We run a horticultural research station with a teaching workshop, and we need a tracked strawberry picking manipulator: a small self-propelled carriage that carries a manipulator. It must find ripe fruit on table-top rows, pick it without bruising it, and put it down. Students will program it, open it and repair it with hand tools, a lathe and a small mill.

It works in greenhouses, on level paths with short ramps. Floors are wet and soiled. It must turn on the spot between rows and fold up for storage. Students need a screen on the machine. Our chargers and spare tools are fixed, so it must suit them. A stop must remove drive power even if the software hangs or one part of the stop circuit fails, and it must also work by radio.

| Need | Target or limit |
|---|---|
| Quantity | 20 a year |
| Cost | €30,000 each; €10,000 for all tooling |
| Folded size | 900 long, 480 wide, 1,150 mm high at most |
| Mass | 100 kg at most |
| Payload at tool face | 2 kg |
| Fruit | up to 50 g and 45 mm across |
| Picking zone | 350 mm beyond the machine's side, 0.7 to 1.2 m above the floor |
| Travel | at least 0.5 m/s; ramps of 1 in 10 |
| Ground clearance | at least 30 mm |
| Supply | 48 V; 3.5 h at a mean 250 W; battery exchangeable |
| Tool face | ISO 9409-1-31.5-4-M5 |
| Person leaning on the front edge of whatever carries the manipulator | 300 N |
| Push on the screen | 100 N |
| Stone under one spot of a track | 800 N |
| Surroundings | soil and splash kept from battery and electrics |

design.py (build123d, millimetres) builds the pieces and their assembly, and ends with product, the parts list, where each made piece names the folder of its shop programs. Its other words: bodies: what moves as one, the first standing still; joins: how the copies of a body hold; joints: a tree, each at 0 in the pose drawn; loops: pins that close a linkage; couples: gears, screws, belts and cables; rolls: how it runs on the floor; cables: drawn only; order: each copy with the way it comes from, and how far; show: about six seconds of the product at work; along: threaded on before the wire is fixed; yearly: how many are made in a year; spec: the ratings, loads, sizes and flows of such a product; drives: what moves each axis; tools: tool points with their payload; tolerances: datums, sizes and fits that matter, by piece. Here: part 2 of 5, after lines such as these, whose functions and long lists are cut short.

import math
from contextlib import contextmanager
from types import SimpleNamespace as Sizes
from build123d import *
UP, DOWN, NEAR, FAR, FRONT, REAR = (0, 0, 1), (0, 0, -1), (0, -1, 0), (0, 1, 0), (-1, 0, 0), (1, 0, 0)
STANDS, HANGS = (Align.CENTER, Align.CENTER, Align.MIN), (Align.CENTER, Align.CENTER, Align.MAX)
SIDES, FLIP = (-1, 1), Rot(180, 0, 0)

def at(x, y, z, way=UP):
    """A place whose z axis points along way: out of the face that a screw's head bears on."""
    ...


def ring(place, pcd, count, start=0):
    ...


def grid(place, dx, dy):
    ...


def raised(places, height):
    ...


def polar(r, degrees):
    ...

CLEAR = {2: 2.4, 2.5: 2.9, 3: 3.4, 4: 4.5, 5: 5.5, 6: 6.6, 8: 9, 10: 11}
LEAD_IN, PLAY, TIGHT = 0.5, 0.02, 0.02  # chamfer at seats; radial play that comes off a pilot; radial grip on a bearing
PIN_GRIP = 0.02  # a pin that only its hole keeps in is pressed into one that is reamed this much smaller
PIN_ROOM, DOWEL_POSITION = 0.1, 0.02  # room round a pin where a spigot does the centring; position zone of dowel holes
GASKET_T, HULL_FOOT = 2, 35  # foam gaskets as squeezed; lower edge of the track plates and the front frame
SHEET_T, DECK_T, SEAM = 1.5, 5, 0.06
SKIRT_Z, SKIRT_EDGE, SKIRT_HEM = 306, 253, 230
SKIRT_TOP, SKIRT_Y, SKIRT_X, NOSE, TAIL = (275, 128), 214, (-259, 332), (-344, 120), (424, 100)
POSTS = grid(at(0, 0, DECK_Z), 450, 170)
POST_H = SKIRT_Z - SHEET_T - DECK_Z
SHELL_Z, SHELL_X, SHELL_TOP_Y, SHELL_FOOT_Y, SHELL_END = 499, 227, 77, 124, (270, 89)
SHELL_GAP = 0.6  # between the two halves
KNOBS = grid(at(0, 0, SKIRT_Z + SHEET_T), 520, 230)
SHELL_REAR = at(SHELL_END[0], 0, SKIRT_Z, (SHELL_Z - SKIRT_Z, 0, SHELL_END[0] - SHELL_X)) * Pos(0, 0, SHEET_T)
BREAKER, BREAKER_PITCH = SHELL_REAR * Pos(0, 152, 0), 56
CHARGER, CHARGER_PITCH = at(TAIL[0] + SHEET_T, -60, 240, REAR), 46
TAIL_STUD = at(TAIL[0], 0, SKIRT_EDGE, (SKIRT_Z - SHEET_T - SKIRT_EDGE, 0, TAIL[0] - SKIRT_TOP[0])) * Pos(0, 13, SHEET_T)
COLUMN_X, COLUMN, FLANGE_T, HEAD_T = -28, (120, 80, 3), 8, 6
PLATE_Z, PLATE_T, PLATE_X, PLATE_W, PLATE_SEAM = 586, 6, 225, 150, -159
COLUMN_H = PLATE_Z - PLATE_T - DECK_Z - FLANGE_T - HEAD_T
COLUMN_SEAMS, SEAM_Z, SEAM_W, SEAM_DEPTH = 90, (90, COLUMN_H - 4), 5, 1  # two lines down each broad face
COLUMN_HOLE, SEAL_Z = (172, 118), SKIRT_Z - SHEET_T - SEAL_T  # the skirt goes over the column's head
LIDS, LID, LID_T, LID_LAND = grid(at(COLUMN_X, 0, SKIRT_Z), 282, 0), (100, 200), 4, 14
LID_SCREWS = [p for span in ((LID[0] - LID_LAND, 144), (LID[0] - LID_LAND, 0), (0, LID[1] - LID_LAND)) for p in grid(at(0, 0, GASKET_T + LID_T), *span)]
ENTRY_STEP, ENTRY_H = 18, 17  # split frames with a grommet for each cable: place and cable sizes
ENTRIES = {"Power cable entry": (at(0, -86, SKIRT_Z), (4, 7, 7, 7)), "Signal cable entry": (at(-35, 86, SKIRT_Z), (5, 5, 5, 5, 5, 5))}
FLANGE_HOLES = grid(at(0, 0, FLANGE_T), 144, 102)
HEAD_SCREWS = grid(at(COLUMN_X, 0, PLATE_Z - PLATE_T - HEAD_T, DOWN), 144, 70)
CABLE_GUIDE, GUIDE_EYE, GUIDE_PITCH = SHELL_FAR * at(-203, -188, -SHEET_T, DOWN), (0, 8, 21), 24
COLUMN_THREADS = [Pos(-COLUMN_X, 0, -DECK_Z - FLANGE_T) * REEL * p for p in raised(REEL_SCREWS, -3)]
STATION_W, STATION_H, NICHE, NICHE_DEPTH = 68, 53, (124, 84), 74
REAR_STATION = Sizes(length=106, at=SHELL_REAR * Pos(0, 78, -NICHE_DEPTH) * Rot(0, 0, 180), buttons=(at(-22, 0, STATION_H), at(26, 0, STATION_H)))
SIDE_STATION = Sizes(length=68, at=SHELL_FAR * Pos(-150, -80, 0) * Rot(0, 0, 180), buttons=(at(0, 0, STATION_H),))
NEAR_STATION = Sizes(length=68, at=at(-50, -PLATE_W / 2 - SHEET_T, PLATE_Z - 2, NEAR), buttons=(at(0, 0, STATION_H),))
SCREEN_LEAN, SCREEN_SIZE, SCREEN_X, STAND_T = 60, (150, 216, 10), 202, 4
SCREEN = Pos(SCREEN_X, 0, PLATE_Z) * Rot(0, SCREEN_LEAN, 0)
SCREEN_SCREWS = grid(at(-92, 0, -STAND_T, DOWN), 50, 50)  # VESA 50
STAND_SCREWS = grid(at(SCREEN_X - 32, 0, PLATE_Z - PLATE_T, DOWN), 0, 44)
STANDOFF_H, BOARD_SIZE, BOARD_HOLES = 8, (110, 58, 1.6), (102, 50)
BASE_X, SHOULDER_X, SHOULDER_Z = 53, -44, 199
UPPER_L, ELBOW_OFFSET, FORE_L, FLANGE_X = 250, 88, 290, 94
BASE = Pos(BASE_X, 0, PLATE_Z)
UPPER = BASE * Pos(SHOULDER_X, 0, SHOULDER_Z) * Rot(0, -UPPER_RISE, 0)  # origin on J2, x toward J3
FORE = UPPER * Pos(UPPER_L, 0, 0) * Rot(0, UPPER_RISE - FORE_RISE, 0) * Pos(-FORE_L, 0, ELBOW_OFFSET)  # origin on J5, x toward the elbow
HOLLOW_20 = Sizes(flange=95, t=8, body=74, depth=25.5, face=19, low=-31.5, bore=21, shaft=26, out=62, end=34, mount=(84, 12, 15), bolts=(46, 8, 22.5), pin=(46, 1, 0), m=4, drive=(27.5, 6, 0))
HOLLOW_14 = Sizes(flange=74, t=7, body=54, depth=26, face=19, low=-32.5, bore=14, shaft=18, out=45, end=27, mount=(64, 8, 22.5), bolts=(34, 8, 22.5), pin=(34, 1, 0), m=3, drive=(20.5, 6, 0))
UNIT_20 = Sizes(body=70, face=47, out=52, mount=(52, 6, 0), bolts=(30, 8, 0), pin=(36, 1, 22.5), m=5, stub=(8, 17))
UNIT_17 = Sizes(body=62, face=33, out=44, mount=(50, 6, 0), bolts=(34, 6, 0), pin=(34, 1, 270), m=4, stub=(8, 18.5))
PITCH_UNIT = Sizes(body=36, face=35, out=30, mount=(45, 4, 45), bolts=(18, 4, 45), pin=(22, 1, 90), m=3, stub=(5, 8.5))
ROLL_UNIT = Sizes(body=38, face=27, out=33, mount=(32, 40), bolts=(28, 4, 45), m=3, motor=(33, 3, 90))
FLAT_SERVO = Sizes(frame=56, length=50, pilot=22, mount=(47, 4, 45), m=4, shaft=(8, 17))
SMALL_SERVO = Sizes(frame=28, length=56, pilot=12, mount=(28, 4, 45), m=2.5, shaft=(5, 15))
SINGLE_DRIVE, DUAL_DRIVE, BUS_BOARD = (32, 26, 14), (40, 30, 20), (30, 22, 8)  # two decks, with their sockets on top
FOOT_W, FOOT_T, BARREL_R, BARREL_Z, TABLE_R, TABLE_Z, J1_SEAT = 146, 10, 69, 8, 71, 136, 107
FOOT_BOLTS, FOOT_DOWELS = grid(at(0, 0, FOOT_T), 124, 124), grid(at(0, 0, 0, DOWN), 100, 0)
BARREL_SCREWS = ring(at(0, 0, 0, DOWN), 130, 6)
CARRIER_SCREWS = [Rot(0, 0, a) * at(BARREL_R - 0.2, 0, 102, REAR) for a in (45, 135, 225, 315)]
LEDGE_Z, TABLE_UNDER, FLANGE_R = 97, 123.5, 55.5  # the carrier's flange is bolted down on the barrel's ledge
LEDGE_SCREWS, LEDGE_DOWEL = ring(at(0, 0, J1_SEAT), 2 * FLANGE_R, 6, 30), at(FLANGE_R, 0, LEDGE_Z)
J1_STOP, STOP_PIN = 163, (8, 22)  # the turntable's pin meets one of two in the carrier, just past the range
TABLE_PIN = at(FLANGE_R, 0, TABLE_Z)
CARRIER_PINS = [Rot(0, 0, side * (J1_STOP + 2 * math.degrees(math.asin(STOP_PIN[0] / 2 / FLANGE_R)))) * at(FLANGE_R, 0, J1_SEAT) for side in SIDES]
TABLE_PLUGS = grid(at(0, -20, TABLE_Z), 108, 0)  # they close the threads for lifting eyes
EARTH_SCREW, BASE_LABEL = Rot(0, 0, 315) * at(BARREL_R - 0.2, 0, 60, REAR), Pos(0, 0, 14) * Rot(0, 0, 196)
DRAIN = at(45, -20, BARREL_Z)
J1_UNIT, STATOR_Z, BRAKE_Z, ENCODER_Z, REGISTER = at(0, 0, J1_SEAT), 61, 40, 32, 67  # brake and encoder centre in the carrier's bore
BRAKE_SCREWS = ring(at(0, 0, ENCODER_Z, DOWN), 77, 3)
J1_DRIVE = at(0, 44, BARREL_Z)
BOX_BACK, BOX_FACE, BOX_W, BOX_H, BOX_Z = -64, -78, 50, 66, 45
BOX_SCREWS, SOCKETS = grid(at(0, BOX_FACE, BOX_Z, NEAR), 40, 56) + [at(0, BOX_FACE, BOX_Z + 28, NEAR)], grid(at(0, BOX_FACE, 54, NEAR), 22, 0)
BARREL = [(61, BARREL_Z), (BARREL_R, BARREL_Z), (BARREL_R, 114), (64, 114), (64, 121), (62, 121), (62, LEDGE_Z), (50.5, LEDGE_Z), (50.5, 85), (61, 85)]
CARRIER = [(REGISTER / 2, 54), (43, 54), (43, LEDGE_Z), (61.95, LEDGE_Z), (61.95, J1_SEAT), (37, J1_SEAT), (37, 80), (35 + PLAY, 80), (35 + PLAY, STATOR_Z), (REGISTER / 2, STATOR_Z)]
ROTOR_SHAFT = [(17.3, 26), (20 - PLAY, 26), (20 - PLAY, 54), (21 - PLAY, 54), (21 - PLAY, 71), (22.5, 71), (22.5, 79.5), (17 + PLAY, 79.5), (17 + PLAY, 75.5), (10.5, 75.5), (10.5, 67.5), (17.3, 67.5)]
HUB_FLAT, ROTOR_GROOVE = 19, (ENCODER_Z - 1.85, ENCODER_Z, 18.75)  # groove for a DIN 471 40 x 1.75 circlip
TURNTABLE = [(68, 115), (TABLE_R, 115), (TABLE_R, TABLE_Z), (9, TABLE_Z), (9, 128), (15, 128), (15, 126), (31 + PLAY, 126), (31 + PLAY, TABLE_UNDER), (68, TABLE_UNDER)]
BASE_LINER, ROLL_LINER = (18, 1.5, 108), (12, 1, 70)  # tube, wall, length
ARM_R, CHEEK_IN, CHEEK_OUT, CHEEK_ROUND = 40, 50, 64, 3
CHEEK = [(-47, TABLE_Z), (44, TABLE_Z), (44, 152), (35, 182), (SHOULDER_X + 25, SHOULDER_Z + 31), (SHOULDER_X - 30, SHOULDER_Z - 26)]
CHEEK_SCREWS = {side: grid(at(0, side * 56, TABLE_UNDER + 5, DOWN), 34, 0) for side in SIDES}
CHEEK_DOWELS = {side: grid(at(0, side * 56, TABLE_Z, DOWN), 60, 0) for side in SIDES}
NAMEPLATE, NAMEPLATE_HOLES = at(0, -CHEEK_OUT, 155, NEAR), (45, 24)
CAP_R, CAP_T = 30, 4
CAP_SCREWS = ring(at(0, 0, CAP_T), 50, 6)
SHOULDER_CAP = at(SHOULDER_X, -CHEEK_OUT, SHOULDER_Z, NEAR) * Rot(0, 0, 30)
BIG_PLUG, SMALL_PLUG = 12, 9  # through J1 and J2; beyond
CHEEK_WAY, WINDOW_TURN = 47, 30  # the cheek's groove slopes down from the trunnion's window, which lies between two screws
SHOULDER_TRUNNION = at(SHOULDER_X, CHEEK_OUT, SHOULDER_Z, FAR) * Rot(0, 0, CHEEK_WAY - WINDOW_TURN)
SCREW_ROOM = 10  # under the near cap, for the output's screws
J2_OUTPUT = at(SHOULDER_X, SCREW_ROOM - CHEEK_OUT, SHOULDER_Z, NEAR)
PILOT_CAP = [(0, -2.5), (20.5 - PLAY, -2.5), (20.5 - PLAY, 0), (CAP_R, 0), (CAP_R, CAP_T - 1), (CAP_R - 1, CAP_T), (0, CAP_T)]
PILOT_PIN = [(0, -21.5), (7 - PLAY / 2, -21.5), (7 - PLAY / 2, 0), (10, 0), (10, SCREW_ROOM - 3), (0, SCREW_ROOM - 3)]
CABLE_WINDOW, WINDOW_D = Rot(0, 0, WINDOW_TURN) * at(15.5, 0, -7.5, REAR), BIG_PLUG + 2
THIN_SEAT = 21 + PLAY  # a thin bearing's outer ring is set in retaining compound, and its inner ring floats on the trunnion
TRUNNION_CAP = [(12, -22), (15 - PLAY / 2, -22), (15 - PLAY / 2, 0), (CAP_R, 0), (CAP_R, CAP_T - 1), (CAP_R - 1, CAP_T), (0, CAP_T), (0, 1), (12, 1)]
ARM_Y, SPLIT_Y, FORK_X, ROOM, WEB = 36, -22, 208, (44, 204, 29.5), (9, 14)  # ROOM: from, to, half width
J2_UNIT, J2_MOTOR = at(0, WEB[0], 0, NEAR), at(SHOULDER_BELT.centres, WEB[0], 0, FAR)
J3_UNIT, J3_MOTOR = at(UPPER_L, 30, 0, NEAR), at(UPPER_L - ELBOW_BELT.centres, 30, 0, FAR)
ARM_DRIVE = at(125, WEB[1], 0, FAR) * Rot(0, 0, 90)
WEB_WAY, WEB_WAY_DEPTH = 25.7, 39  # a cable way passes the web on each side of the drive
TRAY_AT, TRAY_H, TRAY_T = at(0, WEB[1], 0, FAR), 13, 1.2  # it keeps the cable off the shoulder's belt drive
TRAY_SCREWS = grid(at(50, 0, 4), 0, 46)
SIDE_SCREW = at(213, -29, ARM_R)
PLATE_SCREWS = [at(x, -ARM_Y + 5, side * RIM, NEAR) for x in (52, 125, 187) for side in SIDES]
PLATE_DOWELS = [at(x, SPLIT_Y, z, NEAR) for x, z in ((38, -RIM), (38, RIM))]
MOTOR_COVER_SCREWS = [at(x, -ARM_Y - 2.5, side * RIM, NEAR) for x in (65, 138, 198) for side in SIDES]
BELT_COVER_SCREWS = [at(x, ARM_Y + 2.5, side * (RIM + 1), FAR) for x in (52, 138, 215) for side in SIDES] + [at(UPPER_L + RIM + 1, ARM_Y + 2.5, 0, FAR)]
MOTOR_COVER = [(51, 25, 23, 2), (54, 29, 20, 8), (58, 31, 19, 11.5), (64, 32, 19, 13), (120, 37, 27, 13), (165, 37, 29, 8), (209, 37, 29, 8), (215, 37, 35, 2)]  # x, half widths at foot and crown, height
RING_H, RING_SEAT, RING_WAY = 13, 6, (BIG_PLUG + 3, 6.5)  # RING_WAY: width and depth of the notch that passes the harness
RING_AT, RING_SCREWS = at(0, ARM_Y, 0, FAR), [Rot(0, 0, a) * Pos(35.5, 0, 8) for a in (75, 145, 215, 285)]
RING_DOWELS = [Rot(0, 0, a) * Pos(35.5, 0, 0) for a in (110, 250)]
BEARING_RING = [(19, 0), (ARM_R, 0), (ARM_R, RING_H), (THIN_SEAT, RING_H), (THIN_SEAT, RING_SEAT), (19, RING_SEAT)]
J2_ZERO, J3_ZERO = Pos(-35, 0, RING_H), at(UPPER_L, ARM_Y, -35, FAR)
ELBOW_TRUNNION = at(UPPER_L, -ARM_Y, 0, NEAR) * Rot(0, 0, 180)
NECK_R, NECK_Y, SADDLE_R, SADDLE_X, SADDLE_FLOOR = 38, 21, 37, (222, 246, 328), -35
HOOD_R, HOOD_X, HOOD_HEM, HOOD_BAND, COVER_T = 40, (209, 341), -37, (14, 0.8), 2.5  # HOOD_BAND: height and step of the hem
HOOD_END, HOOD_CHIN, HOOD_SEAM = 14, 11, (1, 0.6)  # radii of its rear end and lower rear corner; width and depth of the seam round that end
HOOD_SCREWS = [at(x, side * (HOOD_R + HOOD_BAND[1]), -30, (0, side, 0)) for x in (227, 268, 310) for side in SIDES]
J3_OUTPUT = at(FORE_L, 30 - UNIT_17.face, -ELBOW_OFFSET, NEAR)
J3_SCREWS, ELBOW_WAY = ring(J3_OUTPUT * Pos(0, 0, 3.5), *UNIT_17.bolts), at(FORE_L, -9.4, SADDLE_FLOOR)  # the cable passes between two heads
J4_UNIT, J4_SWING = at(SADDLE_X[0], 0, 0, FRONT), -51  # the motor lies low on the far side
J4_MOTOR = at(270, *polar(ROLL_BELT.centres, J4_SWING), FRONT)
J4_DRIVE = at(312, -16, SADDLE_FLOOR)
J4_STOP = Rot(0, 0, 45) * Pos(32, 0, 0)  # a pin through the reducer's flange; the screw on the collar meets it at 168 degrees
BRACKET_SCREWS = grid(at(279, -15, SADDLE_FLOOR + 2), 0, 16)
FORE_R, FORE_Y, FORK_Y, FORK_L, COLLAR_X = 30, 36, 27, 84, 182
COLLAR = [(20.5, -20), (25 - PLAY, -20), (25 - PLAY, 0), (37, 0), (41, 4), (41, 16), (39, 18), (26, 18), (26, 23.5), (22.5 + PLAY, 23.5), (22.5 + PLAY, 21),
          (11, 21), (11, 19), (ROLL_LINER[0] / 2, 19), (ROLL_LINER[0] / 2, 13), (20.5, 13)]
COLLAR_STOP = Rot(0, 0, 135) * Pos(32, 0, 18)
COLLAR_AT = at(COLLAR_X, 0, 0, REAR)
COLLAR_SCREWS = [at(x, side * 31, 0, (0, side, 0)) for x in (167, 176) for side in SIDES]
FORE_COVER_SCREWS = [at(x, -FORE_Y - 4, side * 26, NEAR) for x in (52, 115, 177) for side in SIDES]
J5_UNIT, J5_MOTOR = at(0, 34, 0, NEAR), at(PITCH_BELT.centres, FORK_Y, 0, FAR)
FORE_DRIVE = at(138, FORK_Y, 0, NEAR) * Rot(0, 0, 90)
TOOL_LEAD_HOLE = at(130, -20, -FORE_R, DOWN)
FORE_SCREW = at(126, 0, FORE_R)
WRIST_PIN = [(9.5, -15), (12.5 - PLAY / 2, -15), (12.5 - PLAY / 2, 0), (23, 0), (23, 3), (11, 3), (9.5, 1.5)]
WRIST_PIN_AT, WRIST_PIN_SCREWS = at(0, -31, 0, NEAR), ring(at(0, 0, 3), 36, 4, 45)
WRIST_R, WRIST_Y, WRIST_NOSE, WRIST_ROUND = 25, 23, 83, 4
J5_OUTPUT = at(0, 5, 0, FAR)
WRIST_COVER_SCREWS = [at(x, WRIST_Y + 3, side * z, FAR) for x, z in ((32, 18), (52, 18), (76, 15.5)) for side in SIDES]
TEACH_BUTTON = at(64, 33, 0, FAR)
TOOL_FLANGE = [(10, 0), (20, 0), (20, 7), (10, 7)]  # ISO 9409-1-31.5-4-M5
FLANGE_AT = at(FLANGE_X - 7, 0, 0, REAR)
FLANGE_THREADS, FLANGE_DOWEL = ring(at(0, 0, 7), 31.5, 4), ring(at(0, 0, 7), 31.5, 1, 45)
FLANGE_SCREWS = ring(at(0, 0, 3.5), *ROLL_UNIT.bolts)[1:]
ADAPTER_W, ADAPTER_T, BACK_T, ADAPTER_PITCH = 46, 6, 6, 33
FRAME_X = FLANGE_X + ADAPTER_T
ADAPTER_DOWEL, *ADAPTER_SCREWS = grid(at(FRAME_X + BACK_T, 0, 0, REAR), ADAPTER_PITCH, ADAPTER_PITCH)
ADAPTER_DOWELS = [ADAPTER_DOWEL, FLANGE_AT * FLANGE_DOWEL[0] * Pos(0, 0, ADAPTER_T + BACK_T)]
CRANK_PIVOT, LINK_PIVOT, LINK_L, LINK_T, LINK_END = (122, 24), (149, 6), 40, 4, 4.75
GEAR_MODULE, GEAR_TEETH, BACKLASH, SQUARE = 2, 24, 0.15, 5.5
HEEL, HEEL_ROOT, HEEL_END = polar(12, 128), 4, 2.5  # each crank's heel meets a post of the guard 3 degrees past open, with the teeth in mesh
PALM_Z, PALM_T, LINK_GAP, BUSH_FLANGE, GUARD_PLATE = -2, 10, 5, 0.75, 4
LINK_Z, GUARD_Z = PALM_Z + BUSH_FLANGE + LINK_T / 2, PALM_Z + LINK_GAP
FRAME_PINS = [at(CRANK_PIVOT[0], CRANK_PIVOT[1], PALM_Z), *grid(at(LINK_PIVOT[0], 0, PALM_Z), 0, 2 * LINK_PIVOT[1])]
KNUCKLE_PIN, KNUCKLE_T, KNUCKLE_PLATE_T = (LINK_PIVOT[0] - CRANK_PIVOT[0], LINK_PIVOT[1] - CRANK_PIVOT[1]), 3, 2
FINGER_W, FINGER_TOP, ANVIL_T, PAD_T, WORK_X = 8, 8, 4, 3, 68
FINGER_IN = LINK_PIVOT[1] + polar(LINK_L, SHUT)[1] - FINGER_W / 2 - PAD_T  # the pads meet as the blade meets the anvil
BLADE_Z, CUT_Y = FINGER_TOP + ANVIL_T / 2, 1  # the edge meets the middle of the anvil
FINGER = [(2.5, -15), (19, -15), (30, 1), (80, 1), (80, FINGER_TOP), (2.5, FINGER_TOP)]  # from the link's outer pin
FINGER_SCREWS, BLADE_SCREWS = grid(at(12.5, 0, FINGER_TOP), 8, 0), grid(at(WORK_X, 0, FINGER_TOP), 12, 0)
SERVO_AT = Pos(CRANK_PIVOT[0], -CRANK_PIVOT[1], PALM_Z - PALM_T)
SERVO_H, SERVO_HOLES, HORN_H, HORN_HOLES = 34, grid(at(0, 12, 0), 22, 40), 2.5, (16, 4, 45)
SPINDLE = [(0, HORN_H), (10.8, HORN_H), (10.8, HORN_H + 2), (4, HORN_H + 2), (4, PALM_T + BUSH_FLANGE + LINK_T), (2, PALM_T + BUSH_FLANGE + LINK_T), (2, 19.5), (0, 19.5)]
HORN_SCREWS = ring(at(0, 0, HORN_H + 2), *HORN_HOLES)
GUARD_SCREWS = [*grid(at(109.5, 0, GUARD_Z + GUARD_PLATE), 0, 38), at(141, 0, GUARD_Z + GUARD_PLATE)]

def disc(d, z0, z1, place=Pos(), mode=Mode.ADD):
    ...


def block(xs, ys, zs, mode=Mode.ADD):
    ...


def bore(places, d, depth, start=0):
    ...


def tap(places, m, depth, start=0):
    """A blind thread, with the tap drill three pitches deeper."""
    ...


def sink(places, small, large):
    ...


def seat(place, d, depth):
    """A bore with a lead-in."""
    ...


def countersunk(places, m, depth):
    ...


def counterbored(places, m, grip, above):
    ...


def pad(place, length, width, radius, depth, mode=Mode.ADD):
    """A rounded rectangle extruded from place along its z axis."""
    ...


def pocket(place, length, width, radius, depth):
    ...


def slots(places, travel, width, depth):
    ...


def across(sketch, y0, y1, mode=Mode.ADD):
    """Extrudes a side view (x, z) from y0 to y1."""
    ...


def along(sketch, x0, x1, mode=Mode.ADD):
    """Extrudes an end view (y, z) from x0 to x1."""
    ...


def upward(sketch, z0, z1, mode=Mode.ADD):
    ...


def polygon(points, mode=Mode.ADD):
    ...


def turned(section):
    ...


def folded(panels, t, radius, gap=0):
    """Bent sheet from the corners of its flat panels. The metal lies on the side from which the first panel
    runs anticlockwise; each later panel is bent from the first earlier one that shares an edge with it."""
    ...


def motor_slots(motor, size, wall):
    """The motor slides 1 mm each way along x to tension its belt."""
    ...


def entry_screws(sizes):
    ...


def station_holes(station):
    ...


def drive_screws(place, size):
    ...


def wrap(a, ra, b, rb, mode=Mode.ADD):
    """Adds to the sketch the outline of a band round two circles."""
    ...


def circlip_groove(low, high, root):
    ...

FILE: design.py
def hem(a, b):
    return [a, b, (*b[:2], SKIRT_HEM), (*a[:2], SKIRT_HEM)]


def make_skirt():
    (x, y), z = SKIRT_TOP, SKIRT_Z - SHEET_T
    edge = {s: [(end, s * SKIRT_Y, SKIRT_EDGE) for end in SKIRT_X] for s in SIDES}
    with BuildPart() as skirt:
        folded([[(-x, -y, z), (x, -y, z), (x, y, z), (-x, y, z)],
                *[[(x, s * y, z), (-x, s * y, z), *edge[s]] for s in SIDES],
                *[hem(*edge[s]) for s in SIDES]], SHEET_T, SHEET_T, SEAM)
        pocket(at(COLUMN_X, 0, SKIRT_Z), *COLUMN_HOLE, 7, SHEET_T)
        for lid in LIDS:  # hatches over the fuses and the stop board
            pocket(lid, LID[0] - 2 * LID_LAND, LID[1] - 2 * LID_LAND, 8, SHEET_T)
            bore([lid * p for p in LID_SCREWS], 5.4, SHEET_T, GASKET_T + LID_T)  # for M4 clinch nuts
        for entry, sizes in ENTRIES.values():  # the plugs pass through these
            pocket(entry, ENTRY_STEP * len(sizes), 16, 3, SHEET_T)
            bore([entry * p for p in entry_screws(sizes)], CLEAR[4], SHEET_T)
        bore(raised(POSTS, POST_H + SHEET_T), CLEAR[6], SHEET_T)
        bore(KNOBS, 6.4, SHEET_T, SHEET_T)  # for M5 clinch nuts
    return skirt.part


def skirt_end(x, corner_x, tip):
    """The sloping end of the skirt with its two corner facets and three hems."""
    top = {s: (x, s * SKIRT_TOP[1], SKIRT_Z - SHEET_T) for s in SIDES}
    end = {s: (tip[0], s * tip[1], SKIRT_EDGE) for s in SIDES}
    corner = {s: (corner_x, s * SKIRT_Y, SKIRT_EDGE) for s in SIDES}
    slope = [top[-1], end[-1], end[1], top[1]]
    folded([slope if x > 0 else slope[::-1], *[[top[s], end[s], corner[s]] for s in SIDES],
            hem(end[-1], end[1]), *[hem(end[s], corner[s]) for s in SIDES]], SHEET_T, SHEET_T, SEAM)


def make_skirt_nose():
    with BuildPart() as nose:
        skirt_end(-SKIRT_TOP[0], SKIRT_X[0], NOSE)
    return nose.part


def make_skirt_tail():
    with BuildPart() as tail:
        skirt_end(SKIRT_TOP[0], SKIRT_X[1], TAIL)
        bore(grid(CHARGER, CHARGER_PITCH, 0), CLEAR[4], SHEET_T)
        bore([CHARGER], 12.2, SHEET_T)  # for the socket's cord grip
        bore([TAIL_STUD], 5.4, SHEET_T)  # for an M4 clinch nut
    return tail.part


def shell_side():
    """The far side wall with its two corner facets and their feet."""
    (ex, ey), y = SHELL_END, SHELL_FOOT_Y
    top = {s: (s * SHELL_X, SHELL_TOP_Y, SHELL_Z) for s in SIDES}
    foot = {s: (s * SHELL_X, y, SKIRT_Z) for s in SIDES}
    end = {s: (s * ex, ey, SKIRT_Z) for s in SIDES}
    folded([[top[-1], top[1], foot[1], foot[-1]], *[[top[s], foot[s], end[s]] for s in SIDES],
            *[[foot[s], end[s], (s * ex, y - 5, SKIRT_Z), (s * (ex - 6), y, SKIRT_Z)] for s in SIDES]], SHEET_T, SHEET_T, SEAM)
    bore(KNOBS, CLEAR[6], SHEET_T)


def make_near_wall():
    with BuildPart() as wall:
        shell_side()
    return wall.part


def make_far_wall():
    with BuildPart() as wall:
        shell_side()
        bore(grid(CABLE_GUIDE, GUIDE_PITCH, 0), CLEAR[4], SHEET_T)
        station_holes(SIDE_STATION)
    return wall.part


def shell_end():
    (x, y) = SHELL_END
    corners = [(x, SHELL_GAP - y, SKIRT_Z), (x, y, SKIRT_Z), (SHELL_X, SHELL_TOP_Y, SHELL_Z), (SHELL_X, SHELL_GAP - SHELL_TOP_Y, SHELL_Z)]
    extrude(Face(Wire.make_polygon(corners)), SHEET_T, dir=Plane(SHELL_REAR).z_dir)


def make_front_wall():
    with BuildPart() as wall:
        shell_end()
    return wall.part


def make_rear_wall():
    with BuildPart() as wall:
        shell_end()
        bore(grid(BREAKER, BREAKER_PITCH, 0), CLEAR[4], SHEET_T)
        pocket(BREAKER, 40, 22, 4, SHEET_T)
        pocket(REAR_STATION.at * Pos(0, 0, NICHE_DEPTH), *NICHE, 6, SHEET_T)
    return wall.part


def make_column():
    length, width, wall = COLUMN
    with BuildPart() as tube:
        with BuildSketch():
            RectangleRounded(length, width, 2 * wall)
            RectangleRounded(length - 2 * wall, width - 2 * wall, wall, mode=Mode.SUBTRACT)
        extrude(amount=COLUMN_H)
        for side in SIDES:
            face = at(0, side * width / 2, sum(SEAM_Z) / 2, (0, side, 0))
            slots([p * Rot(0, 0, 90) for p in grid(face, COLUMN_SEAMS, 0)], SEAM_Z[1] - SEAM_Z[0], SEAM_W, SEAM_DEPTH)
        bore(COLUMN_THREADS, 4, wall)
    return tube.part


def make_column_flange():
    with BuildPart() as flange:
        pad(Pos(), 170, 128, 8, FLANGE_T)
        bore(FLANGE_HOLES, CLEAR[10], FLANGE_T)
        pocket(at(0, 0, FLANGE_T), 96, 56, 12, FLANGE_T)
    return flange.part


def make_column_collar():
    """It closes the skirt's hole from below."""
    with BuildPart() as collar:
        pad(Pos(), COLUMN_HOLE[0] + 14, COLUMN_HOLE[1] + 14, 14, -2)
        pocket(Pos(), COLUMN[0] + 0.1, COLUMN[1] + 0.1, 2 * COLUMN[2], 2)
    return collar.part


def make_column_head():
    face = at(COLUMN_X, 0, PLATE_Z - PLATE_T)
    with BuildPart() as flange:
        pad(face, 168, 114, 6, -HEAD_T)
        bore(HEAD_SCREWS, CLEAR[6], HEAD_T)
        pocket(face, 96, 56, 12, HEAD_T)
    return flange.part


def make_arm_plate():
    with BuildPart() as plate:
        pad(at((PLATE_SEAM + PLATE_X) / 2, 0, PLATE_Z), PLATE_X - PLATE_SEAM, PLATE_W, 2, -PLATE_T)
        bore([BASE * p for p in FOOT_BOLTS], 6, PLATE_T, FOOT_T)
        bore([BASE * p for p in FOOT_DOWELS], 6, PLATE_T, -PLATE_T)
        bore(HEAD_SCREWS, 6, PLATE_T, HEAD_T)
        bore(STAND_SCREWS, CLEAR[4], PLATE_T)
        bore([BASE * DRAIN], 8, PLATE_T, BARREL_Z)
    return plate.part


def make_plate_extension():
    with BuildPart() as plate:
        pad(at((PLATE_SEAM - 1 - PLATE_X) / 2, 0, PLATE_Z), PLATE_X + PLATE_SEAM - 1, PLATE_W, 2, -PLATE_T)
    return plate.part


def make_splice():
    with BuildPart() as strap:
        pad(at(PLATE_SEAM, 0, PLATE_Z - PLATE_T), 42, 90, 4, -4)
    return strap.part


def make_screen_stand():
    heel = [(SCREEN_X, y, PLATE_Z) for y in (-34, 34)]
    with BuildPart() as stand:
        folded([[*heel, (SCREEN_X - 42, 34, PLATE_Z), (SCREEN_X - 42, -34, PLATE_Z)],
                [*heel, *[(SCREEN * Pos(-126, y, 0)).position for y in (34, -34)]]], STAND_T, STAND_T)
        bore([SCREEN * p for p in SCREEN_SCREWS], CLEAR[4], STAND_T)
        bore(STAND_SCREWS, 4, STAND_T, PLATE_T)
    return stand.part


def make_stop_bracket():
    """It sinks the station into the rear wall: the mushroom stands proud for a palm, and the reset lies guarded."""
    half, rim = NICHE[0] / 2, NICHE_DEPTH - SHEET_T
    strip = lambda a, b: [(REAR_STATION.at * Pos(x, side * NICHE[1] / 2, z)).position for (x, z), side in ((a, -1), (a, 1), (b, 1), (b, -1))]
    with BuildPart() as bracket:
        folded([strip((-half, 0), (half, 0)), *[strip((s * half, 0), (s * half, rim)) for s in SIDES],
                *[strip((s * half, rim), (s * (half + 14), rim)) for s in SIDES]], SHEET_T, SHEET_T)
        station_holes(REAR_STATION)
    return bracket.part


def make_platform_stop_bracket():
    """It is welded across the platform's near edge, level with the button."""
    with BuildPart() as bracket:
        pad(NEAR_STATION.at, NEAR_STATION.length, STATION_W, 2, -SHEET_T)
        station_holes(NEAR_STATION)
    return bracket.part


def make_stop_board():
    with BuildPart() as board:
        Box(*BOARD_SIZE, align=STANDS)
        with GridLocations(*BOARD_HOLES, 2, 2):
            Hole(1.6)
    return board.part


# ---- Base and shoulder
def make_foot():
    with BuildPart() as foot:
        pad(Pos(), FOOT_W, FOOT_W, 8, FOOT_T)
        seat(at(0, 0, FOOT_T), 2 * BARREL_R + 0.1, FOOT_T - BARREL_Z)
        bore(FOOT_BOLTS, CLEAR[6], FOOT_T)
        bore(FOOT_DOWELS, 6, BARREL_Z)
        bore([BASE.inverse() * p for p in HEAD_SCREWS], 10, 2, HEAD_T + PLATE_T)  # clears the column's bolts
        countersunk(BARREL_SCREWS, 5, BARREL_Z)
        bore(drive_screws(J1_DRIVE, SINGLE_DRIVE), 2.5, BARREL_Z, 3)
        bore([DRAIN], 4.5, BARREL_Z)
    return foot.part


def make_barrel():
    with BuildPart() as barrel:
        turned(BARREL)
        block((-40, 40), (BOX_FACE, BOX_BACK), (BOX_Z - BOX_H / 2 - 0.5, BOX_Z + BOX_H / 2 + 0.5), Mode.SUBTRACT)
        pocket(at(0, BOX_BACK, 45, NEAR), 36, 40, 6, 12)
        bore(BOX_SCREWS, 3, 10, BOX_BACK - BOX_FACE)
        tap(BARREL_SCREWS, 5, 11, BARREL_Z)
        bore(LEDGE_SCREWS, 5, 12, J1_SEAT - LEDGE_Z)
        bore([LEDGE_DOWEL], 6, 7)
        countersunk(CARRIER_SCREWS, 4, 9)
        bore([EARTH_SCREW], 4, 9)
        sink(raised([EARTH_SCREW], 0.3), 4, 9.6)
    return barrel.part


def make_drive_carrier():
    with BuildPart() as carrier:
        turned(CARRIER)
        tap(ring(J1_UNIT, *HOLLOW_20.mount), 3, 7)
        tap(BRAKE_SCREWS, 3, 10, 22)
        tap(CARRIER_SCREWS, 4, 12, 6)
        bore(LEDGE_SCREWS, CLEAR[5], J1_SEAT - LEDGE_Z)
        bore([LEDGE_DOWEL], 6, J1_SEAT - LEDGE_Z, LEDGE_Z - J1_SEAT)
        bore(CARRIER_PINS, STOP_PIN[0], J1_SEAT - LEDGE_Z)
        block((-6, 6), (30, 45), (50, STATOR_Z - 1), Mode.SUBTRACT)  # way out for the motor's lead
    return carrier.part


def make_rotor_shaft():
    with BuildPart() as shaft:
        turned(ROTOR_SHAFT)
        circlip_groove(*ROTOR_GROOVE)
        block((HUB_FLAT, 25), (-15, 15), (20, 54), Mode.SUBTRACT)  # it drives the brake's and the encoder's hubs
        bore(ring(at(0, 0, J1_SEAT + HOLLOW_20.low), *HOLLOW_20.drive), CLEAR[3], 8)
    return shaft.part


def make_connector_box():
    with BuildPart() as box:
        pad(at(0, BOX_BACK, BOX_Z, NEAR), BOX_W, BOX_H, 3, BOX_BACK - BOX_FACE)
        pocket(at(0, BOX_BACK, BOX_Z, FAR), 42, 44, 5, 9)
        bore(SOCKETS, 16, 5)  # M16 x 1 for the round sockets
        countersunk(BOX_SCREWS, 3, BOX_BACK - BOX_FACE)
    return box.part


def make_turntable():
    with BuildPart() as table:
        turned(TURNTABLE)
        counterbored(ring(at(0, 0, TABLE_Z - 5), *HOLLOW_20.bolts), 4, 5, 5)
        bore(ring(at(0, 0, TABLE_Z), *HOLLOW_20.pin), 3 + PIN_ROOM, 13)
        bore([TABLE_PIN], STOP_PIN[0] - PIN_GRIP, 13)
        bore(TABLE_PLUGS, 6, 13)
        for side in SIDES:
            counterbored(CHEEK_SCREWS[side], 6, 8, 5)
            bore(CHEEK_DOWELS[side], 4, 13, -13)
    return table.part


def liner(d, wall, length):
    with BuildPart() as tube:
        disc(d - 3 * PLAY, -length, 0)
        Hole(d / 2 - wall)
    return tube.part


def make_base_liner():
    return liner(*BASE_LINER)


def make_roll_liner():
    return liner(*ROLL_LINER)


def cheek(part, side):
    with BuildSketch() as outline:
        polygon(CHEEK)
        fillet(outline.vertices().filter_by(lambda v: v.X > 0 and v.Y > TABLE_Z), 20)
        with Locations((SHOULDER_X, SHOULDER_Z)):
            Circle(ARM_R)
    across(outline.sketch, side * CHEEK_IN, side * CHEEK_OUT)
    fillet(part.edges().filter_by(lambda e: abs(e.center().Y) > CHEEK_OUT - 0.1 and e.center().Z > TABLE_Z + 1), CHEEK_ROUND)
    for way, height in ((1, 54), (-1, 22)):  # facets that keep the foot on the turntable
        with BuildSketch() as facet:
            polygon([(way * x, side * y) for x, y in ((27, CHEEK_OUT + 1), (72, CHEEK_OUT + 1), (72, CHEEK_IN + 1), (50, CHEEK_IN + 2))])
            fillet(facet.vertices().sort_by_distance((way * 50, side * CHEEK_IN))[0], 10)
        upward(facet.sketch, TABLE_Z, TABLE_Z + height, Mode.SUBTRACT)
    tap(CHEEK_SCREWS[side], 6, 14.5, TABLE_Z - TABLE_UNDER - 5)
    bore(CHEEK_DOWELS[side], 4, 8)


def make_drive_cheek():
    with BuildPart() as part:
        cheek(part, -1)
        disc(56, -26, CHEEK_IN - CHEEK_OUT, SHOULDER_CAP)
        seat(SHOULDER_CAP, 41, SCREW_ROOM)
        seat(J2_OUTPUT, 14, 16)
        bore(ring(J2_OUTPUT, *UNIT_20.bolts), CLEAR[5], 16)
        bore(ring(J2_OUTPUT, *UNIT_20.pin), 3, 16)
        tap([SHOULDER_CAP * p for p in CAP_SCREWS], 3, 7, CAP_T)
        tap(grid(NAMEPLATE, *NAMEPLATE_HOLES), 2, 4)
    return part.part


def make_cable_cheek():
    run = math.hypot(SHOULDER_X, SHOULDER_Z - TABLE_Z - 14)
    with BuildPart() as part:
        cheek(part, 1)
        seat(SHOULDER_TRUNNION, 30, CHEEK_OUT - CHEEK_IN)
        bore([BASE.inverse() * UPPER * RING_AT * J2_ZERO], 3, 15, -15)
        tap([SHOULDER_TRUNNION * p for p in CAP_SCREWS], 3, 7, CAP_T)
        slots([at(SHOULDER_X, CHEEK_IN, SHOULDER_Z, NEAR) * Rot(0, 0, -CHEEK_WAY) * Pos(run / 2, 0, 0)], run, BIG_PLUG + 3, BIG_PLUG + 0.5)  # cable way
    return part.part


def make_nameplate():
    with BuildPart() as plate:
        pad(Pos(), 52, 31, 2, 1)
        bore(grid(at(0, 0, 1), *NAMEPLATE_HOLES), CLEAR[2], 1)
    return plate.part


def make_pilot_cap():
    with BuildPart() as cap:
        turned(PILOT_CAP)
        countersunk(CAP_SCREWS, 3, CAP_T)
    return cap.part


def make_pilot_pin():
    """It centres the shoulder's reducer in the cheek before the screws go in; its thread takes a puller."""
    with BuildPart() as pin:
        turned(PILOT_PIN)
        tap([at(0, 0, PILOT_PIN[-1][1])], 6, 10)
    return pin.part


def make_trunnion_cap():
    with BuildPart() as cap:
        turned(TRUNNION_CAP)
        countersunk(CAP_SCREWS, 3, CAP_T)
        bore([CABLE_WINDOW], WINDOW_D, 8)
    return cap.part


# ---- Upper arm
def arm_outline(inset=0):
    with BuildSketch() as outline:
        wrap((0, 0), ARM_R - inset, (UPPER_L, 0), ARM_R - inset)
    return outline.sketch

def make_upper_arm():
    x0, x1, half = ROOM
    with BuildPart() as arm:
        across(arm_outline(), SPLIT_Y, ARM_Y)
        block((FORK_X, 300), (SPLIT_Y, -SPLIT_Y), (-50, 50), Mode.SUBTRACT)
        with BuildSketch(mode=Mode.PRIVATE) as room:  # motor room, with bays between the screw bosses
            for a, b, h in ((x0, x1, half), (60, 117, 35), (133, 179, 35)):
                with Locations(((a + b) / 2, 0)):
                    RectangleRounded(b - a, 2 * h, 8.5)
            Circle(UNIT_20.body / 2 + 0.5)
        across(room.sketch, SPLIT_Y, WEB[0], Mode.SUBTRACT)
        with BuildSketch(mode=Mode.PRIVATE) as belt_room:
            Circle(31)
            for a, b, h in ((0, 141, half), (60, 130, 35)):
                with Locations(((a + b) / 2, 0)):
                    RectangleRounded(b - a, 2 * h, 8.5)
        across(belt_room.sketch, WEB[1], ARM_Y, Mode.SUBTRACT)
        slots([J3_MOTOR], 2, FLAT_SERVO.frame + 1, 52)
        disc(UNIT_17.body + 1, 0, 9, J3_UNIT, Mode.SUBTRACT)
        for unit, size, motor, wall in ((J2_UNIT, UNIT_20, J2_MOTOR, 5), (J3_UNIT, UNIT_17, J3_MOTOR, 6)):
            seat(unit, 36, wall)
            bore(ring(unit, *size.mount), CLEAR[4], wall)
            motor_slots(motor, FLAT_SERVO, wall)
        slots([at(ARM_DRIVE.position.X, ARM_Y, side * WEB_WAY, FAR) for side in SIDES], 8, SMALL_PLUG + 2, WEB_WAY_DEPTH)  # cable ways
        bore(drive_screws(ARM_DRIVE, DUAL_DRIVE), 2.5, 5, 3)
        tap(PLATE_SCREWS, 4, 9, 9)
        bore(PLATE_DOWELS, 4, 8)
        tap(BELT_COVER_SCREWS, 3, 7, 2.5)
        tap([RING_AT * p for p in RING_SCREWS], 3, 10, 8)
        bore([RING_AT * p for p in RING_DOWELS], 3, 5)
        bore([TRAY_AT * p for p in TRAY_SCREWS], 3, 5, 4)
        bore([J3_ZERO], 3, 14)
    return arm.part


def make_side_plate():
    x0, x1, half = ROOM
    with BuildPart() as plate:
        across(arm_outline(), -ARM_Y, SPLIT_Y)
        fillet(plate.faces().sort_by(Axis.Y)[0].edges(), 2)
        bore([at(0, -ARM_Y, 0, NEAR)], UNIT_20.body + 1, 14)
        pocket(at((x0 + x1) / 2, -ARM_Y, 0, NEAR), x1 - x0, 2 * half, 8.5, 14)
        seat(ELBOW_TRUNNION, 30, 14)
        with BuildSketch(mode=Mode.PRIVATE) as way:  # cable way, from the cap's window between two of its screws
            u, v = polar(30, WINDOW_TURN)
            wrap((UPPER_L, 0), WINDOW_D / 2, (UPPER_L - u, -v), WINDOW_D / 2)
            wrap((UPPER_L - u, -v), WINDOW_D / 2, (x1 - 10, -v), WINDOW_D / 2)
        across(way.sketch, SPLIT_Y, SPLIT_Y - SMALL_PLUG - 2, Mode.SUBTRACT)
        counterbored(PLATE_SCREWS, 4, 9, 5)
        bore(PLATE_DOWELS, 4 + PLAY, 8, -8)
        tap(MOTOR_COVER_SCREWS, 3, 7, 2.5)
        bore([ELBOW_TRUNNION * p for p in CAP_SCREWS], 3, 14, CAP_T)
        tap([SIDE_SCREW], 3, 7.5)
    return plate.part


def make_bearing_ring():
    with BuildPart() as holder:
        turned(BEARING_RING)
        counterbored(RING_SCREWS, 3, 8, RING_H - 8)
        bore(raised(RING_DOWELS, RING_H) + [J2_ZERO], 3, RING_H)
        block((0, ARM_R + 1), (-RING_WAY[0] / 2, RING_WAY[0] / 2), (0, RING_WAY[1]), Mode.SUBTRACT)
    return holder.part


def make_cable_tray():
    """A partition over both pulleys, with a duct that the belt cover closes."""
    top = TRAY_H + TRAY_T
    with BuildPart() as tray:
        with BuildSketch(mode=Mode.PRIVATE) as outline:
            wrap((0, 0), 29, (78, 0), 29)
        upward(outline.sketch, TRAY_H, top)
        for place in grid(Pos(42, 0, 0), 84, 52):
            disc(5, 0, TRAY_H, place)
        for place in TRAY_SCREWS:
            disc(9, -4, TRAY_H - 4, place)
        for side in SIDES:
            block((58, 100), (side * 3.2, side * 4.6), (top, ARM_Y - WEB[1] - 0.4))
        counterbored(TRAY_SCREWS, 3, 4, top - 4)
    return tray.part


def crown(rows, mode=Mode.ADD):
    """Lofts the motor cover's faceted bulge through rows of (x, half width at the foot, at the crown, height)."""
    sections = []
    for x, foot, top, height in rows:
        with BuildSketch(Plane.YZ.offset(x)) as section:
            polygon([(-ARM_Y, -foot), (-ARM_Y, foot), (-ARM_Y - height, top), (-ARM_Y - height, -top)])
            fillet(section.vertices().group_by(Axis.X)[0], height * 0.7)
        sections.append(section.sketch)
    loft(sections, ruled=True, mode=mode)


def make_motor_cover():
    shifts = (3, 2, 1, 0, 0, 0, -1, -3)
    with BuildPart() as cover:
        pad(at(129.5, -ARM_Y, 0, NEAR), 175, 2 * ARM_R - 3, 9, COVER_T)
        crown(MOTOR_COVER)
        crown([(x + dx, foot - 2.5, top - 1, max(height - 2, 1)) for dx, (x, foot, top, height) in zip(shifts, MOTOR_COVER)], Mode.SUBTRACT)
        for place in MOTOR_COVER_SCREWS:
            disc(8, -COVER_T, 0, place)
        counterbored(MOTOR_COVER_SCREWS, 3, COVER_T, 12)
    return cover.part


def make_belt_cover():
    """Low where it passes inside the shoulder's cheek, high over the drive's plugs and the elbow belt."""
    with BuildPart() as cover:
        across(arm_outline(0.5), ARM_Y, ARM_Y + COVER_T)
        block((-50, 20), (0, 60), (-50, 50), Mode.SUBTRACT)
        pad(RING_AT * Pos(ARM_R + 0.5, 0, 0), 5, RING_WAY[0] + 4, 0.5, RING_WAY[1] + 1.5)  # it shuts the bearing ring's notch
        disc(2 * ARM_R + 1, 0, RING_H, RING_AT, Mode.SUBTRACT)
        for wall, mode in ((0, Mode.ADD), (2, Mode.SUBTRACT)):
            with BuildPart(mode=mode) as dome:
                with BuildSketch(mode=Mode.PRIVATE) as outline:
                    wrap((136, 0), 31.5 - wall, (UPPER_L, 0), 31.5 - wall)
                across(outline.sketch, ARM_Y, ARM_Y + 16 - wall)
                fillet(dome.faces().sort_by(Axis.Y)[-1].edges(), 9 - wall)
        bore(BELT_COVER_SCREWS, CLEAR[3], COVER_T)
    return cover.part


# ---- Elbow
def arch(radius, foot):
    with BuildSketch() as outline:
        Circle(radius)
        Rectangle(2 * radius, 2 * radius, align=(Align.CENTER, Align.MAX), mode=Mode.SUBTRACT)
        Rectangle(2 * radius, -foot, align=(Align.CENTER, Align.MAX))
    return outline.sketch


def make_elbow_housing():
    x0, x1, x2 = SADDLE_X
    under = SADDLE_FLOOR - 3
    with BuildPart() as elbow:
        with BuildSketch(mode=Mode.PRIVATE) as neck:
            with Locations((FORE_L, -ELBOW_OFFSET)):
                Circle(NECK_R)
                Rectangle(2 * NECK_R, ELBOW_OFFSET + under, align=(Align.CENTER, Align.MIN))
            with Locations((x0, under)):
                Rectangle(x2 - x0, 1, align=Align.MIN)
            fillet(neck.vertices().sort_by_distance((FORE_L - NECK_R, under))[0], 8.5)
        across(neck.sketch, -NECK_Y, NECK_Y)
        along(arch(SADDLE_R, under), x0, x1)
        block((x1, x2), (-SADDLE_R, SADDLE_R), (under, -24))
        pocket(at(x1 + 50, 0, -24), 100, 62, 8.5, -24 - SADDLE_FLOOR)
        seat(J4_UNIT, HOLLOW_14.body, x1 - x0)
        tap(ring(J4_UNIT, *HOLLOW_14.mount), 3, 8)
        bore([at(FORE_L, NECK_Y, -ELBOW_OFFSET, FAR)], UNIT_17.body + 1, 22.5)
        seat(J3_OUTPUT * Pos(0, 0, -1.5) * FLIP, UNIT_17.out + 2 * PLAY, 1.5)
        bore(ring(J3_OUTPUT * Pos(0, 0, 4), *UNIT_17.pin), 3, 4)
        bore([FORE.inverse() * UPPER * J3_ZERO], 3, 6, ARM_Y - NECK_Y)
        bore([J4_UNIT * J4_STOP], 6, 10)
        counterbored(J3_SCREWS, 4, 3.5, 7.5)
        seat(at(FORE_L, -NECK_Y, -ELBOW_OFFSET, NEAR), 2 * THIN_SEAT, 7)
        bore([at(FORE_L, -NECK_Y, -ELBOW_OFFSET, NEAR)], 38, 14)
        bore([ELBOW_WAY], SMALL_PLUG + 2, ELBOW_OFFSET + SADDLE_FLOOR - 4)  # it runs on as a groove in the chamber's floor
        tap([p for p in HOOD_SCREWS if p.position.X < x1], 3, 7.5, HOOD_R + HOOD_BAND[1] - SADDLE_R)
        bore([p for p in HOOD_SCREWS if p.position.X > x1], 3, 7.5, HOOD_R + HOOD_BAND[1] - SADDLE_R)
        tap(BRACKET_SCREWS, 3, 6, 2)
        tap(drive_screws(J4_DRIVE, SINGLE_DRIVE), 2.5, 4.5, 3)
    return elbow.part


def make_motor_bracket():
    x, z = J4_MOTOR.position.X - 2, SADDLE_FLOOR
    with BuildPart() as bracket:
        block((x, x + 2), (-28, 30), (z, -6))
        block((x, x + 16), (-28, 0), (z, z + 2))
        face = J4_MOTOR * Pos(0, 0, 2)
        bore([face], SMALL_SERVO.pilot + 0.2, 2)
        bore(ring(face, *SMALL_SERVO.mount), CLEAR[2.5], 2)
        slots([p * Rot(0, 0, 90) for p in BRACKET_SCREWS], 1.5, CLEAR[3], 2)  # sets the belt's tension
    return bracket.part


def make_hood():
    x0, x1 = HOOD_X
    with BuildPart() as hood:
        for wall, mode in ((0, Mode.ADD), (COVER_T, Mode.SUBTRACT)):
            with BuildPart(mode=mode) as skin:
                along(arch(HOOD_R - wall, HOOD_HEM), x0 + wall, x1 - wall)
                for end, radius in ((-1, HOOD_END), (0, 3)):
                    fillet(skin.faces().sort_by(Axis.X)[end].edges().filter_by(lambda e: e.center().Z > HOOD_HEM + 1), radius - wall)
                with BuildSketch(mode=Mode.PRIVATE) as chin, Locations((x1 - HOOD_CHIN, HOOD_HEM + HOOD_CHIN + 0.5)):
                    Rectangle(2 * HOOD_CHIN, 2 * HOOD_CHIN, align=(Align.MIN, Align.MAX))
                    Circle(HOOD_CHIN + 0.2 - wall, mode=Mode.SUBTRACT)
                across(chin.sketch, -HOOD_R, HOOD_R, Mode.SUBTRACT)
        with BuildPart(mode=Mode.SUBTRACT):
            for radius, mode in ((HOOD_R + 1, Mode.ADD), (HOOD_R - HOOD_SEAM[1], Mode.SUBTRACT)):
                along(arch(radius, HOOD_HEM), x1 - HOOD_END - 2, x1 - HOOD_END - 2 + HOOD_SEAM[0], mode)
        along(arch(HOLLOW_14.body / 2 + 1, HOOD_HEM), x0, x0 + COVER_T, Mode.SUBTRACT)
        for side in SIDES:
            pad(at((x0 + x1 - HOOD_END) / 2, side * (HOOD_R - 1), HOOD_HEM + HOOD_BAND[0] / 2, (0, side, 0)), x1 - x0 - HOOD_END - 6, HOOD_BAND[0], 2, 1 + HOOD_BAND[1])
        for place in HOOD_SCREWS:
            disc(9, SADDLE_R - HOOD_R - HOOD_BAND[1], -1, place)
        bore(HOOD_SCREWS, CLEAR[3], 4)
    return hood.part


# ---- Forearm and wrist
def make_collar():
    with BuildPart() as collar:
        turned(COLLAR)
        for side in SIDES:
            block((side * FORE_Y, side * 50), (-50, 50), (0, 20), Mode.SUBTRACT)
        bore(ring(at(0, 0, 21), *HOLLOW_14.bolts), CLEAR[3], 8)
        bore(ring(at(0, 0, 21), *HOLLOW_14.pin), 3, 8)
        tap([COLLAR_STOP], 4, 9.5)
        bore([COLLAR_AT.inverse() * p for p in COLLAR_SCREWS], 4, 12)
    return collar.part


def make_forearm():
    with BuildPart() as arm:
        with BuildSketch(mode=Mode.PRIVATE) as outline:
            Circle(FORE_R)
            Rectangle(COLLAR_X, 2 * FORE_R, align=(Align.MIN, Align.CENTER))
        across(outline.sketch, -FORE_Y, FORE_Y)
        pocket(at(0, 0, FORE_R), 2 * FORK_L, 2 * FORK_Y, 8.5, 2 * FORE_R)
        pocket(at(124, -FORE_Y, 0, NEAR), 68, 44, 8.5, FORE_Y + FORK_Y)  # motor room
        for side, length in ((-1, 110), (1, 126)):  # ways for the cable and the belt
            with BuildSketch(mode=Mode.PRIVATE) as way:
                Circle(26.5)
                RectangleRounded(length, 38, 8.5, align=(Align.MIN, Align.CENTER))
            across(way.sketch, side * FORE_Y, side * 31, Mode.SUBTRACT)
        seat(at(0, 31, 0, FAR), PITCH_UNIT.body, 4)
        bore(ring(at(0, 31, 0, FAR), *PITCH_UNIT.mount), 3, 4)
        seat(WRIST_PIN_AT, 25, 4)
        bore([WRIST_PIN_AT * p for p in WRIST_PIN_SCREWS], 3, 4, 3)
        motor_slots(J5_MOTOR, SMALL_SERVO, 4)
        bore(drive_screws(FORE_DRIVE, DUAL_DRIVE), 2.5, 9, 3)
        seat(COLLAR_AT, 50, 21)
        bore([COLLAR_AT], 26, 25)
        bore([TOOL_LEAD_HOLE], 10, 9)
        bore([FORE_SCREW], 3, 8)
        counterbored(COLLAR_SCREWS, 4, 8, 5)
        tap([Rot(turn, 0, 0) * p for turn in (0, 180) for p in FORE_COVER_SCREWS], 3, 7.5, 4)
    return arm.part


def make_forearm_cover():
    with BuildPart() as cover:
        with BuildSketch(mode=Mode.PRIVATE) as outline:
            Rectangle(200, 2 * FORE_R + 1, align=(Align.MIN, Align.CENTER))
            fillet(outline.vertices().group_by(Axis.X)[-1], 9)
            Circle(FORE_R + 0.5)
        across(outline.sketch, -FORE_Y, -FORE_Y - 10)
        fillet(cover.faces().sort_by(Axis.Y)[0].edges(), 7)
        with Locations(at(0, -FORE_Y - 10, 0, NEAR)):  # the boss over the wrist's axis blends into the face
            Cone(15, 11, 2.5, align=STANDS)
        fillet(cover.edges().filter_by(GeomType.CIRCLE).filter_by(lambda e: e.radius in (15, 11)), 6)
        with BuildPart(mode=Mode.SUBTRACT) as room:
            with BuildSketch(mode=Mode.PRIVATE) as inner:
                wrap((0, 0), FORE_R - 2, (168, 0), FORE_R - 2)
            across(inner.sketch, -FORE_Y, -FORE_Y - 8)
            fillet(room.faces().sort_by(Axis.Y)[0].edges(), 4.5)
        for place in FORE_COVER_SCREWS:
            x, z = place.position.X, place.position.Z
            block((x - 5, x + 5), (-FORE_Y, -FORE_Y - 8.2), (z * 0.8, z * 1.08))
        counterbored(FORE_COVER_SCREWS, 3, 4, 7)
    return cover.part


def make_wrist_pin():
    with BuildPart() as pin:
        turned(WRIST_PIN)
        countersunk(WRIST_PIN_SCREWS, 3, 3)
    return pin.part


def make_wrist_body():
    with BuildPart() as wrist:
        with BuildSketch(mode=Mode.PRIVATE) as outline:
            with BuildLine():
                Polyline((WRIST_NOSE, -WRIST_R), (WRIST_NOSE, WRIST_R), (0, WRIST_R))
                root = CenterArc((0, 0), WRIST_R, 90, 162)
                TangentArc(root @ 1, (WRIST_NOSE, -WRIST_R), tangent=root % 1)
            make_face()
        across(outline.sketch, -WRIST_Y, WRIST_Y)
        fillet(wrist.edges().filter_by(lambda e: abs(e.center().Y) > WRIST_Y - 0.1 and e.center().X < WRIST_NOSE - 1), WRIST_ROUND)
        bore([at(0, -WRIST_Y, 0, NEAR)], PITCH_UNIT.body + 1, WRIST_Y - 0.5)
        seat(at(0, -0.5, 0, NEAR), PITCH_UNIT.out + 2 * PLAY, 1.5)
        seat(at(0, WRIST_Y, 0, FAR), 37 - TIGHT / 2, 7)
        bore([at(0, WRIST_Y, 0, FAR)], 33, 18)
        bore(ring(J5_OUTPUT, *PITCH_UNIT.bolts), CLEAR[3], 4)
        bore(ring(J5_OUTPUT, *PITCH_UNIT.pin), 3, 4)
        nose = at(WRIST_NOSE, 0, 0, REAR)
        seat(nose, ROLL_UNIT.body, 58)
        bore([nose * Pos(10.5, 0, 0)], SMALL_PLUG + 1.5, 14, 58)  # cable way
        tap(grid(nose, *ROLL_UNIT.mount), 3, 6.5)
        pocket(at(50, WRIST_Y, 0, FAR), 44, 22, 6, 12)
        tap(WRIST_COVER_SCREWS, 2.5, 6, 3)
    return wrist.part


def make_wrist_cover():
    with BuildPart() as cover:
        with BuildSketch(mode=Mode.PRIVATE) as outline:
            polygon([(27, -22.5), (56, -22.5), (82, -19.5), (82, 19.5), (56, 22.5), (27, 22.5)])
            fillet(outline.vertices(), 5)
        across(outline.sketch, WRIST_Y, WRIST_Y + 3)
        with Locations(TEACH_BUTTON):
            Cone(12, 9, 7, align=HANGS)
        bore([TEACH_BUTTON], 10.1, 10)
        countersunk(WRIST_COVER_SCREWS, 2.5, 3)
    return cover.part


def make_tool_flange():
    with BuildPart() as flange:
        turned(TOOL_FLANGE)
        bore(FLANGE_THREADS + FLANGE_DOWEL, 5, 7)
        counterbored(FLANGE_SCREWS, 3, 3.5, 3.5)
    return flange.part


# ---- Gripper
def make_tool_adapter():
    """Its back mates with the ISO 9409-1-31.5-4-M5 flange."""
    with BuildPart() as adapter:
        pad(at(FLANGE_X, 0, 0, REAR), ADAPTER_W, ADAPTER_W, 5, ADAPTER_T)
        disc(20 - 2 * PLAY, 4, 7, FLANGE_AT)
        countersunk([FLANGE_AT * p for p in raised(FLANGE_THREADS, ADAPTER_T)], 5, ADAPTER_T)
        bore(ADAPTER_SCREWS, 4, ADAPTER_T, BACK_T)
        bore(ADAPTER_DOWELS, 5, ADAPTER_T, BACK_T)
    return adapter.part


def make_gripper_frame():
    x, z, half, wide = FRAME_X + BACK_T, PALM_Z, ADAPTER_W / 2, 36.5
    with BuildPart() as frame:
        with BuildSketch(mode=Mode.PRIVATE) as back:
            polygon([(s * y, w) for s in SIDES for y, w in ((half - 2, -half), (wide, z - PALM_T), (wide, z), (half - 2, half))[::s]])
            with Locations((0, z + 3.5)):  # window for the gears
                SlotOverall(30, 7, mode=Mode.SUBTRACT)
        along(back.sketch, FRAME_X, x)
        with BuildSketch(mode=Mode.PRIVATE) as palm:
            polygon([(u, s * y) for s in SIDES for u, y in ((x, wide), (137, wide), (155, 12))[::s]])
        upward(palm.sketch, z - PALM_T, z)
        bore(ADAPTER_SCREWS, CLEAR[4], BACK_T)
        bore(ADAPTER_DOWELS, 5, BACK_T)
        bore([SERVO_AT * FLIP], 22.4, 5)
        bore([SERVO_AT * Pos(0, 0, PALM_T)], 10, 5)
        countersunk([SERVO_AT * p for p in raised(SERVO_HOLES, PALM_T)], 2.5, PALM_T)
        bore(FRAME_PINS, 4 - PIN_GRIP, 5)
        bore(GUARD_SCREWS, 2.5, PALM_T, LINK_GAP + GUARD_PLATE)
    return frame.part


def make_crank_spindle():
    """It runs in a bush on each side of the drive crank, so that the servo's horn gives torque only."""
    with BuildPart() as spindle:
        turned(SPINDLE)
        with BuildSketch(mode=Mode.PRIVATE) as flats:
            Circle(5)
            Rectangle(SQUARE - 2 * PLAY, SQUARE - 2 * PLAY, mode=Mode.SUBTRACT)
        upward(flats.sketch, PALM_T + BUSH_FLANGE, PALM_T + BUSH_FLANGE + LINK_T, Mode.SUBTRACT)
        countersunk(HORN_SCREWS, 2, 2)
    return spindle.part


def geared_crank(teeth):
    """A link along x with a sector of involute teeth centred on 112.5 degrees to its right."""
    r, step = GEAR_MODULE * GEAR_TEETH / 2, 360 / GEAR_TEETH
    base, root, tip = r * math.cos(math.radians(20)), r - 1.25 * GEAR_MODULE, r + GEAR_MODULE
    involute = lambda radius: math.degrees(math.tan(a := math.acos(base / radius)) - a)
    half = lambda radius: step / 4 - math.degrees(BACKLASH / 4 / r) + involute(r) - involute(max(radius, base))
    angles = [-112.5 + (k - (teeth - 1) / 2) * step for k in range(teeth)]
    with BuildSketch() as tooth:
        with BuildLine():
            for s in SIDES:
                ThreePointArc(*[polar(radius, s * half(radius)) for radius in (base, r + 0.3, tip)])
                Line((0, 0), polar(base, s * half(base)))
            Line(*[polar(tip, s * half(tip)) for s in SIDES])
        make_face()
    with BuildSketch() as outline:
        Circle(root)
        polygon([(0, 0), polar(2 * r, angles[0]), polar(2 * r, angles[-1])], Mode.INTERSECT)
        wrap((0, 0), 7, (LINK_L, 0), LINK_END)
        wrap((0, 0), HEEL_ROOT, HEEL, HEEL_END)
        for angle in angles:
            add(tooth.sketch, rotation=angle)
    upward(outline.sketch, -LINK_T / 2, LINK_T / 2)
    bore([at(LINK_L, 0, LINK_T / 2)], 5.5, LINK_T)


def make_drive_crank():
    with BuildPart() as crank:
        geared_crank(4)
        Box(SQUARE, SQUARE, LINK_T, mode=Mode.SUBTRACT)
    return crank.part


def make_idle_crank():
    with BuildPart() as crank:
        geared_crank(5)
        Hole(2.75)
    return crank.part


def make_finger_link():
    with BuildPart() as link:
        with BuildSketch():
            wrap((0, 0), LINK_END, (LINK_L, 0), LINK_END)
            with Locations((0, 0), (LINK_L, 0)):
                Circle(2.75, mode=Mode.SUBTRACT)
        extrude(amount=LINK_T / 2, both=True)
    return link.part


def knuckle_plate(t, screw_hole):
    """One lies under and one over the ends of crank and link; its tongue reaches into the finger."""
    x, y = KNUCKLE_PIN
    tongue = [(x + u, y - FINGER_IN + side * FINGER_W / 2) for u, side in ((-3, -1), (20, -1), (20, 1), (9, 1))]
    with BuildPart() as plate:
        with BuildSketch() as outline:
            polygon([(-5, 5), (-5, -4), *tongue, (x + 4, y + 4), (4, 5)])
            fillet(outline.vertices(), 2)
        extrude(amount=t / 2, both=True)
        with Locations((0, 0), KNUCKLE_PIN):
            Hole((4 - PIN_GRIP) / 2)
        bore([Pos(x, y - FINGER_IN) * p for p in FINGER_SCREWS], screw_hole, 12)
    return plate.part


def make_knuckle():
    return knuckle_plate(KNUCKLE_T, 3)


def make_knuckle_plate():
    return knuckle_plate(KNUCKLE_PLATE_T, CLEAR[3])


def make_knuckle_spacer():
    with BuildPart() as spacer:
        pad(at(12.8, 0, PALM_Z), 14.4, FINGER_W, 1, LINK_GAP)
        bore(FINGER_SCREWS, CLEAR[3], 12)
    return spacer.part


def make_finger():
    with BuildPart() as finger:
        with BuildSketch(mode=Mode.PRIVATE) as outline:
            polygon(FINGER)
            fillet(outline.vertices(), 2.5)
            with Locations((0, GUARD_Z + KNUCKLE_PLATE_T)):  # the screws draw the knuckle against the slot's roof
                RectangleRounded(45.6, KNUCKLE_T + LINK_GAP + KNUCKLE_PLATE_T + 0.3, 2.6, align=(Align.CENTER, Align.MAX), mode=Mode.SUBTRACT)
        across(outline.sketch, -FINGER_W / 2, FINGER_W / 2)
        bore(FINGER_SCREWS, CLEAR[3], 17)
        bore(BLADE_SCREWS, 2, 8)
    return finger.part


def tip_block(t, ledge):
    with BuildPart() as part:
        pad(at(WORK_X, -ledge / 2, FINGER_TOP), 18, FINGER_W + ledge, 1, t)
        bore(BLADE_SCREWS, CLEAR[2], t, -t)
    return part.part


def make_anvil():
    return tip_block(ANVIL_T, PAD_T - CUT_Y)


def make_blade_seat():
    return tip_block(BLADE_Z - FINGER_TOP, 0)


def make_stem_pad():
    """Silicone sponge: the stem sinks into the two pads at about 5 N, and they hold the stub."""
    with BuildPart() as cushion:
        pad(Pos(), 20, 6, 1, PAD_T)
    return cushion.part
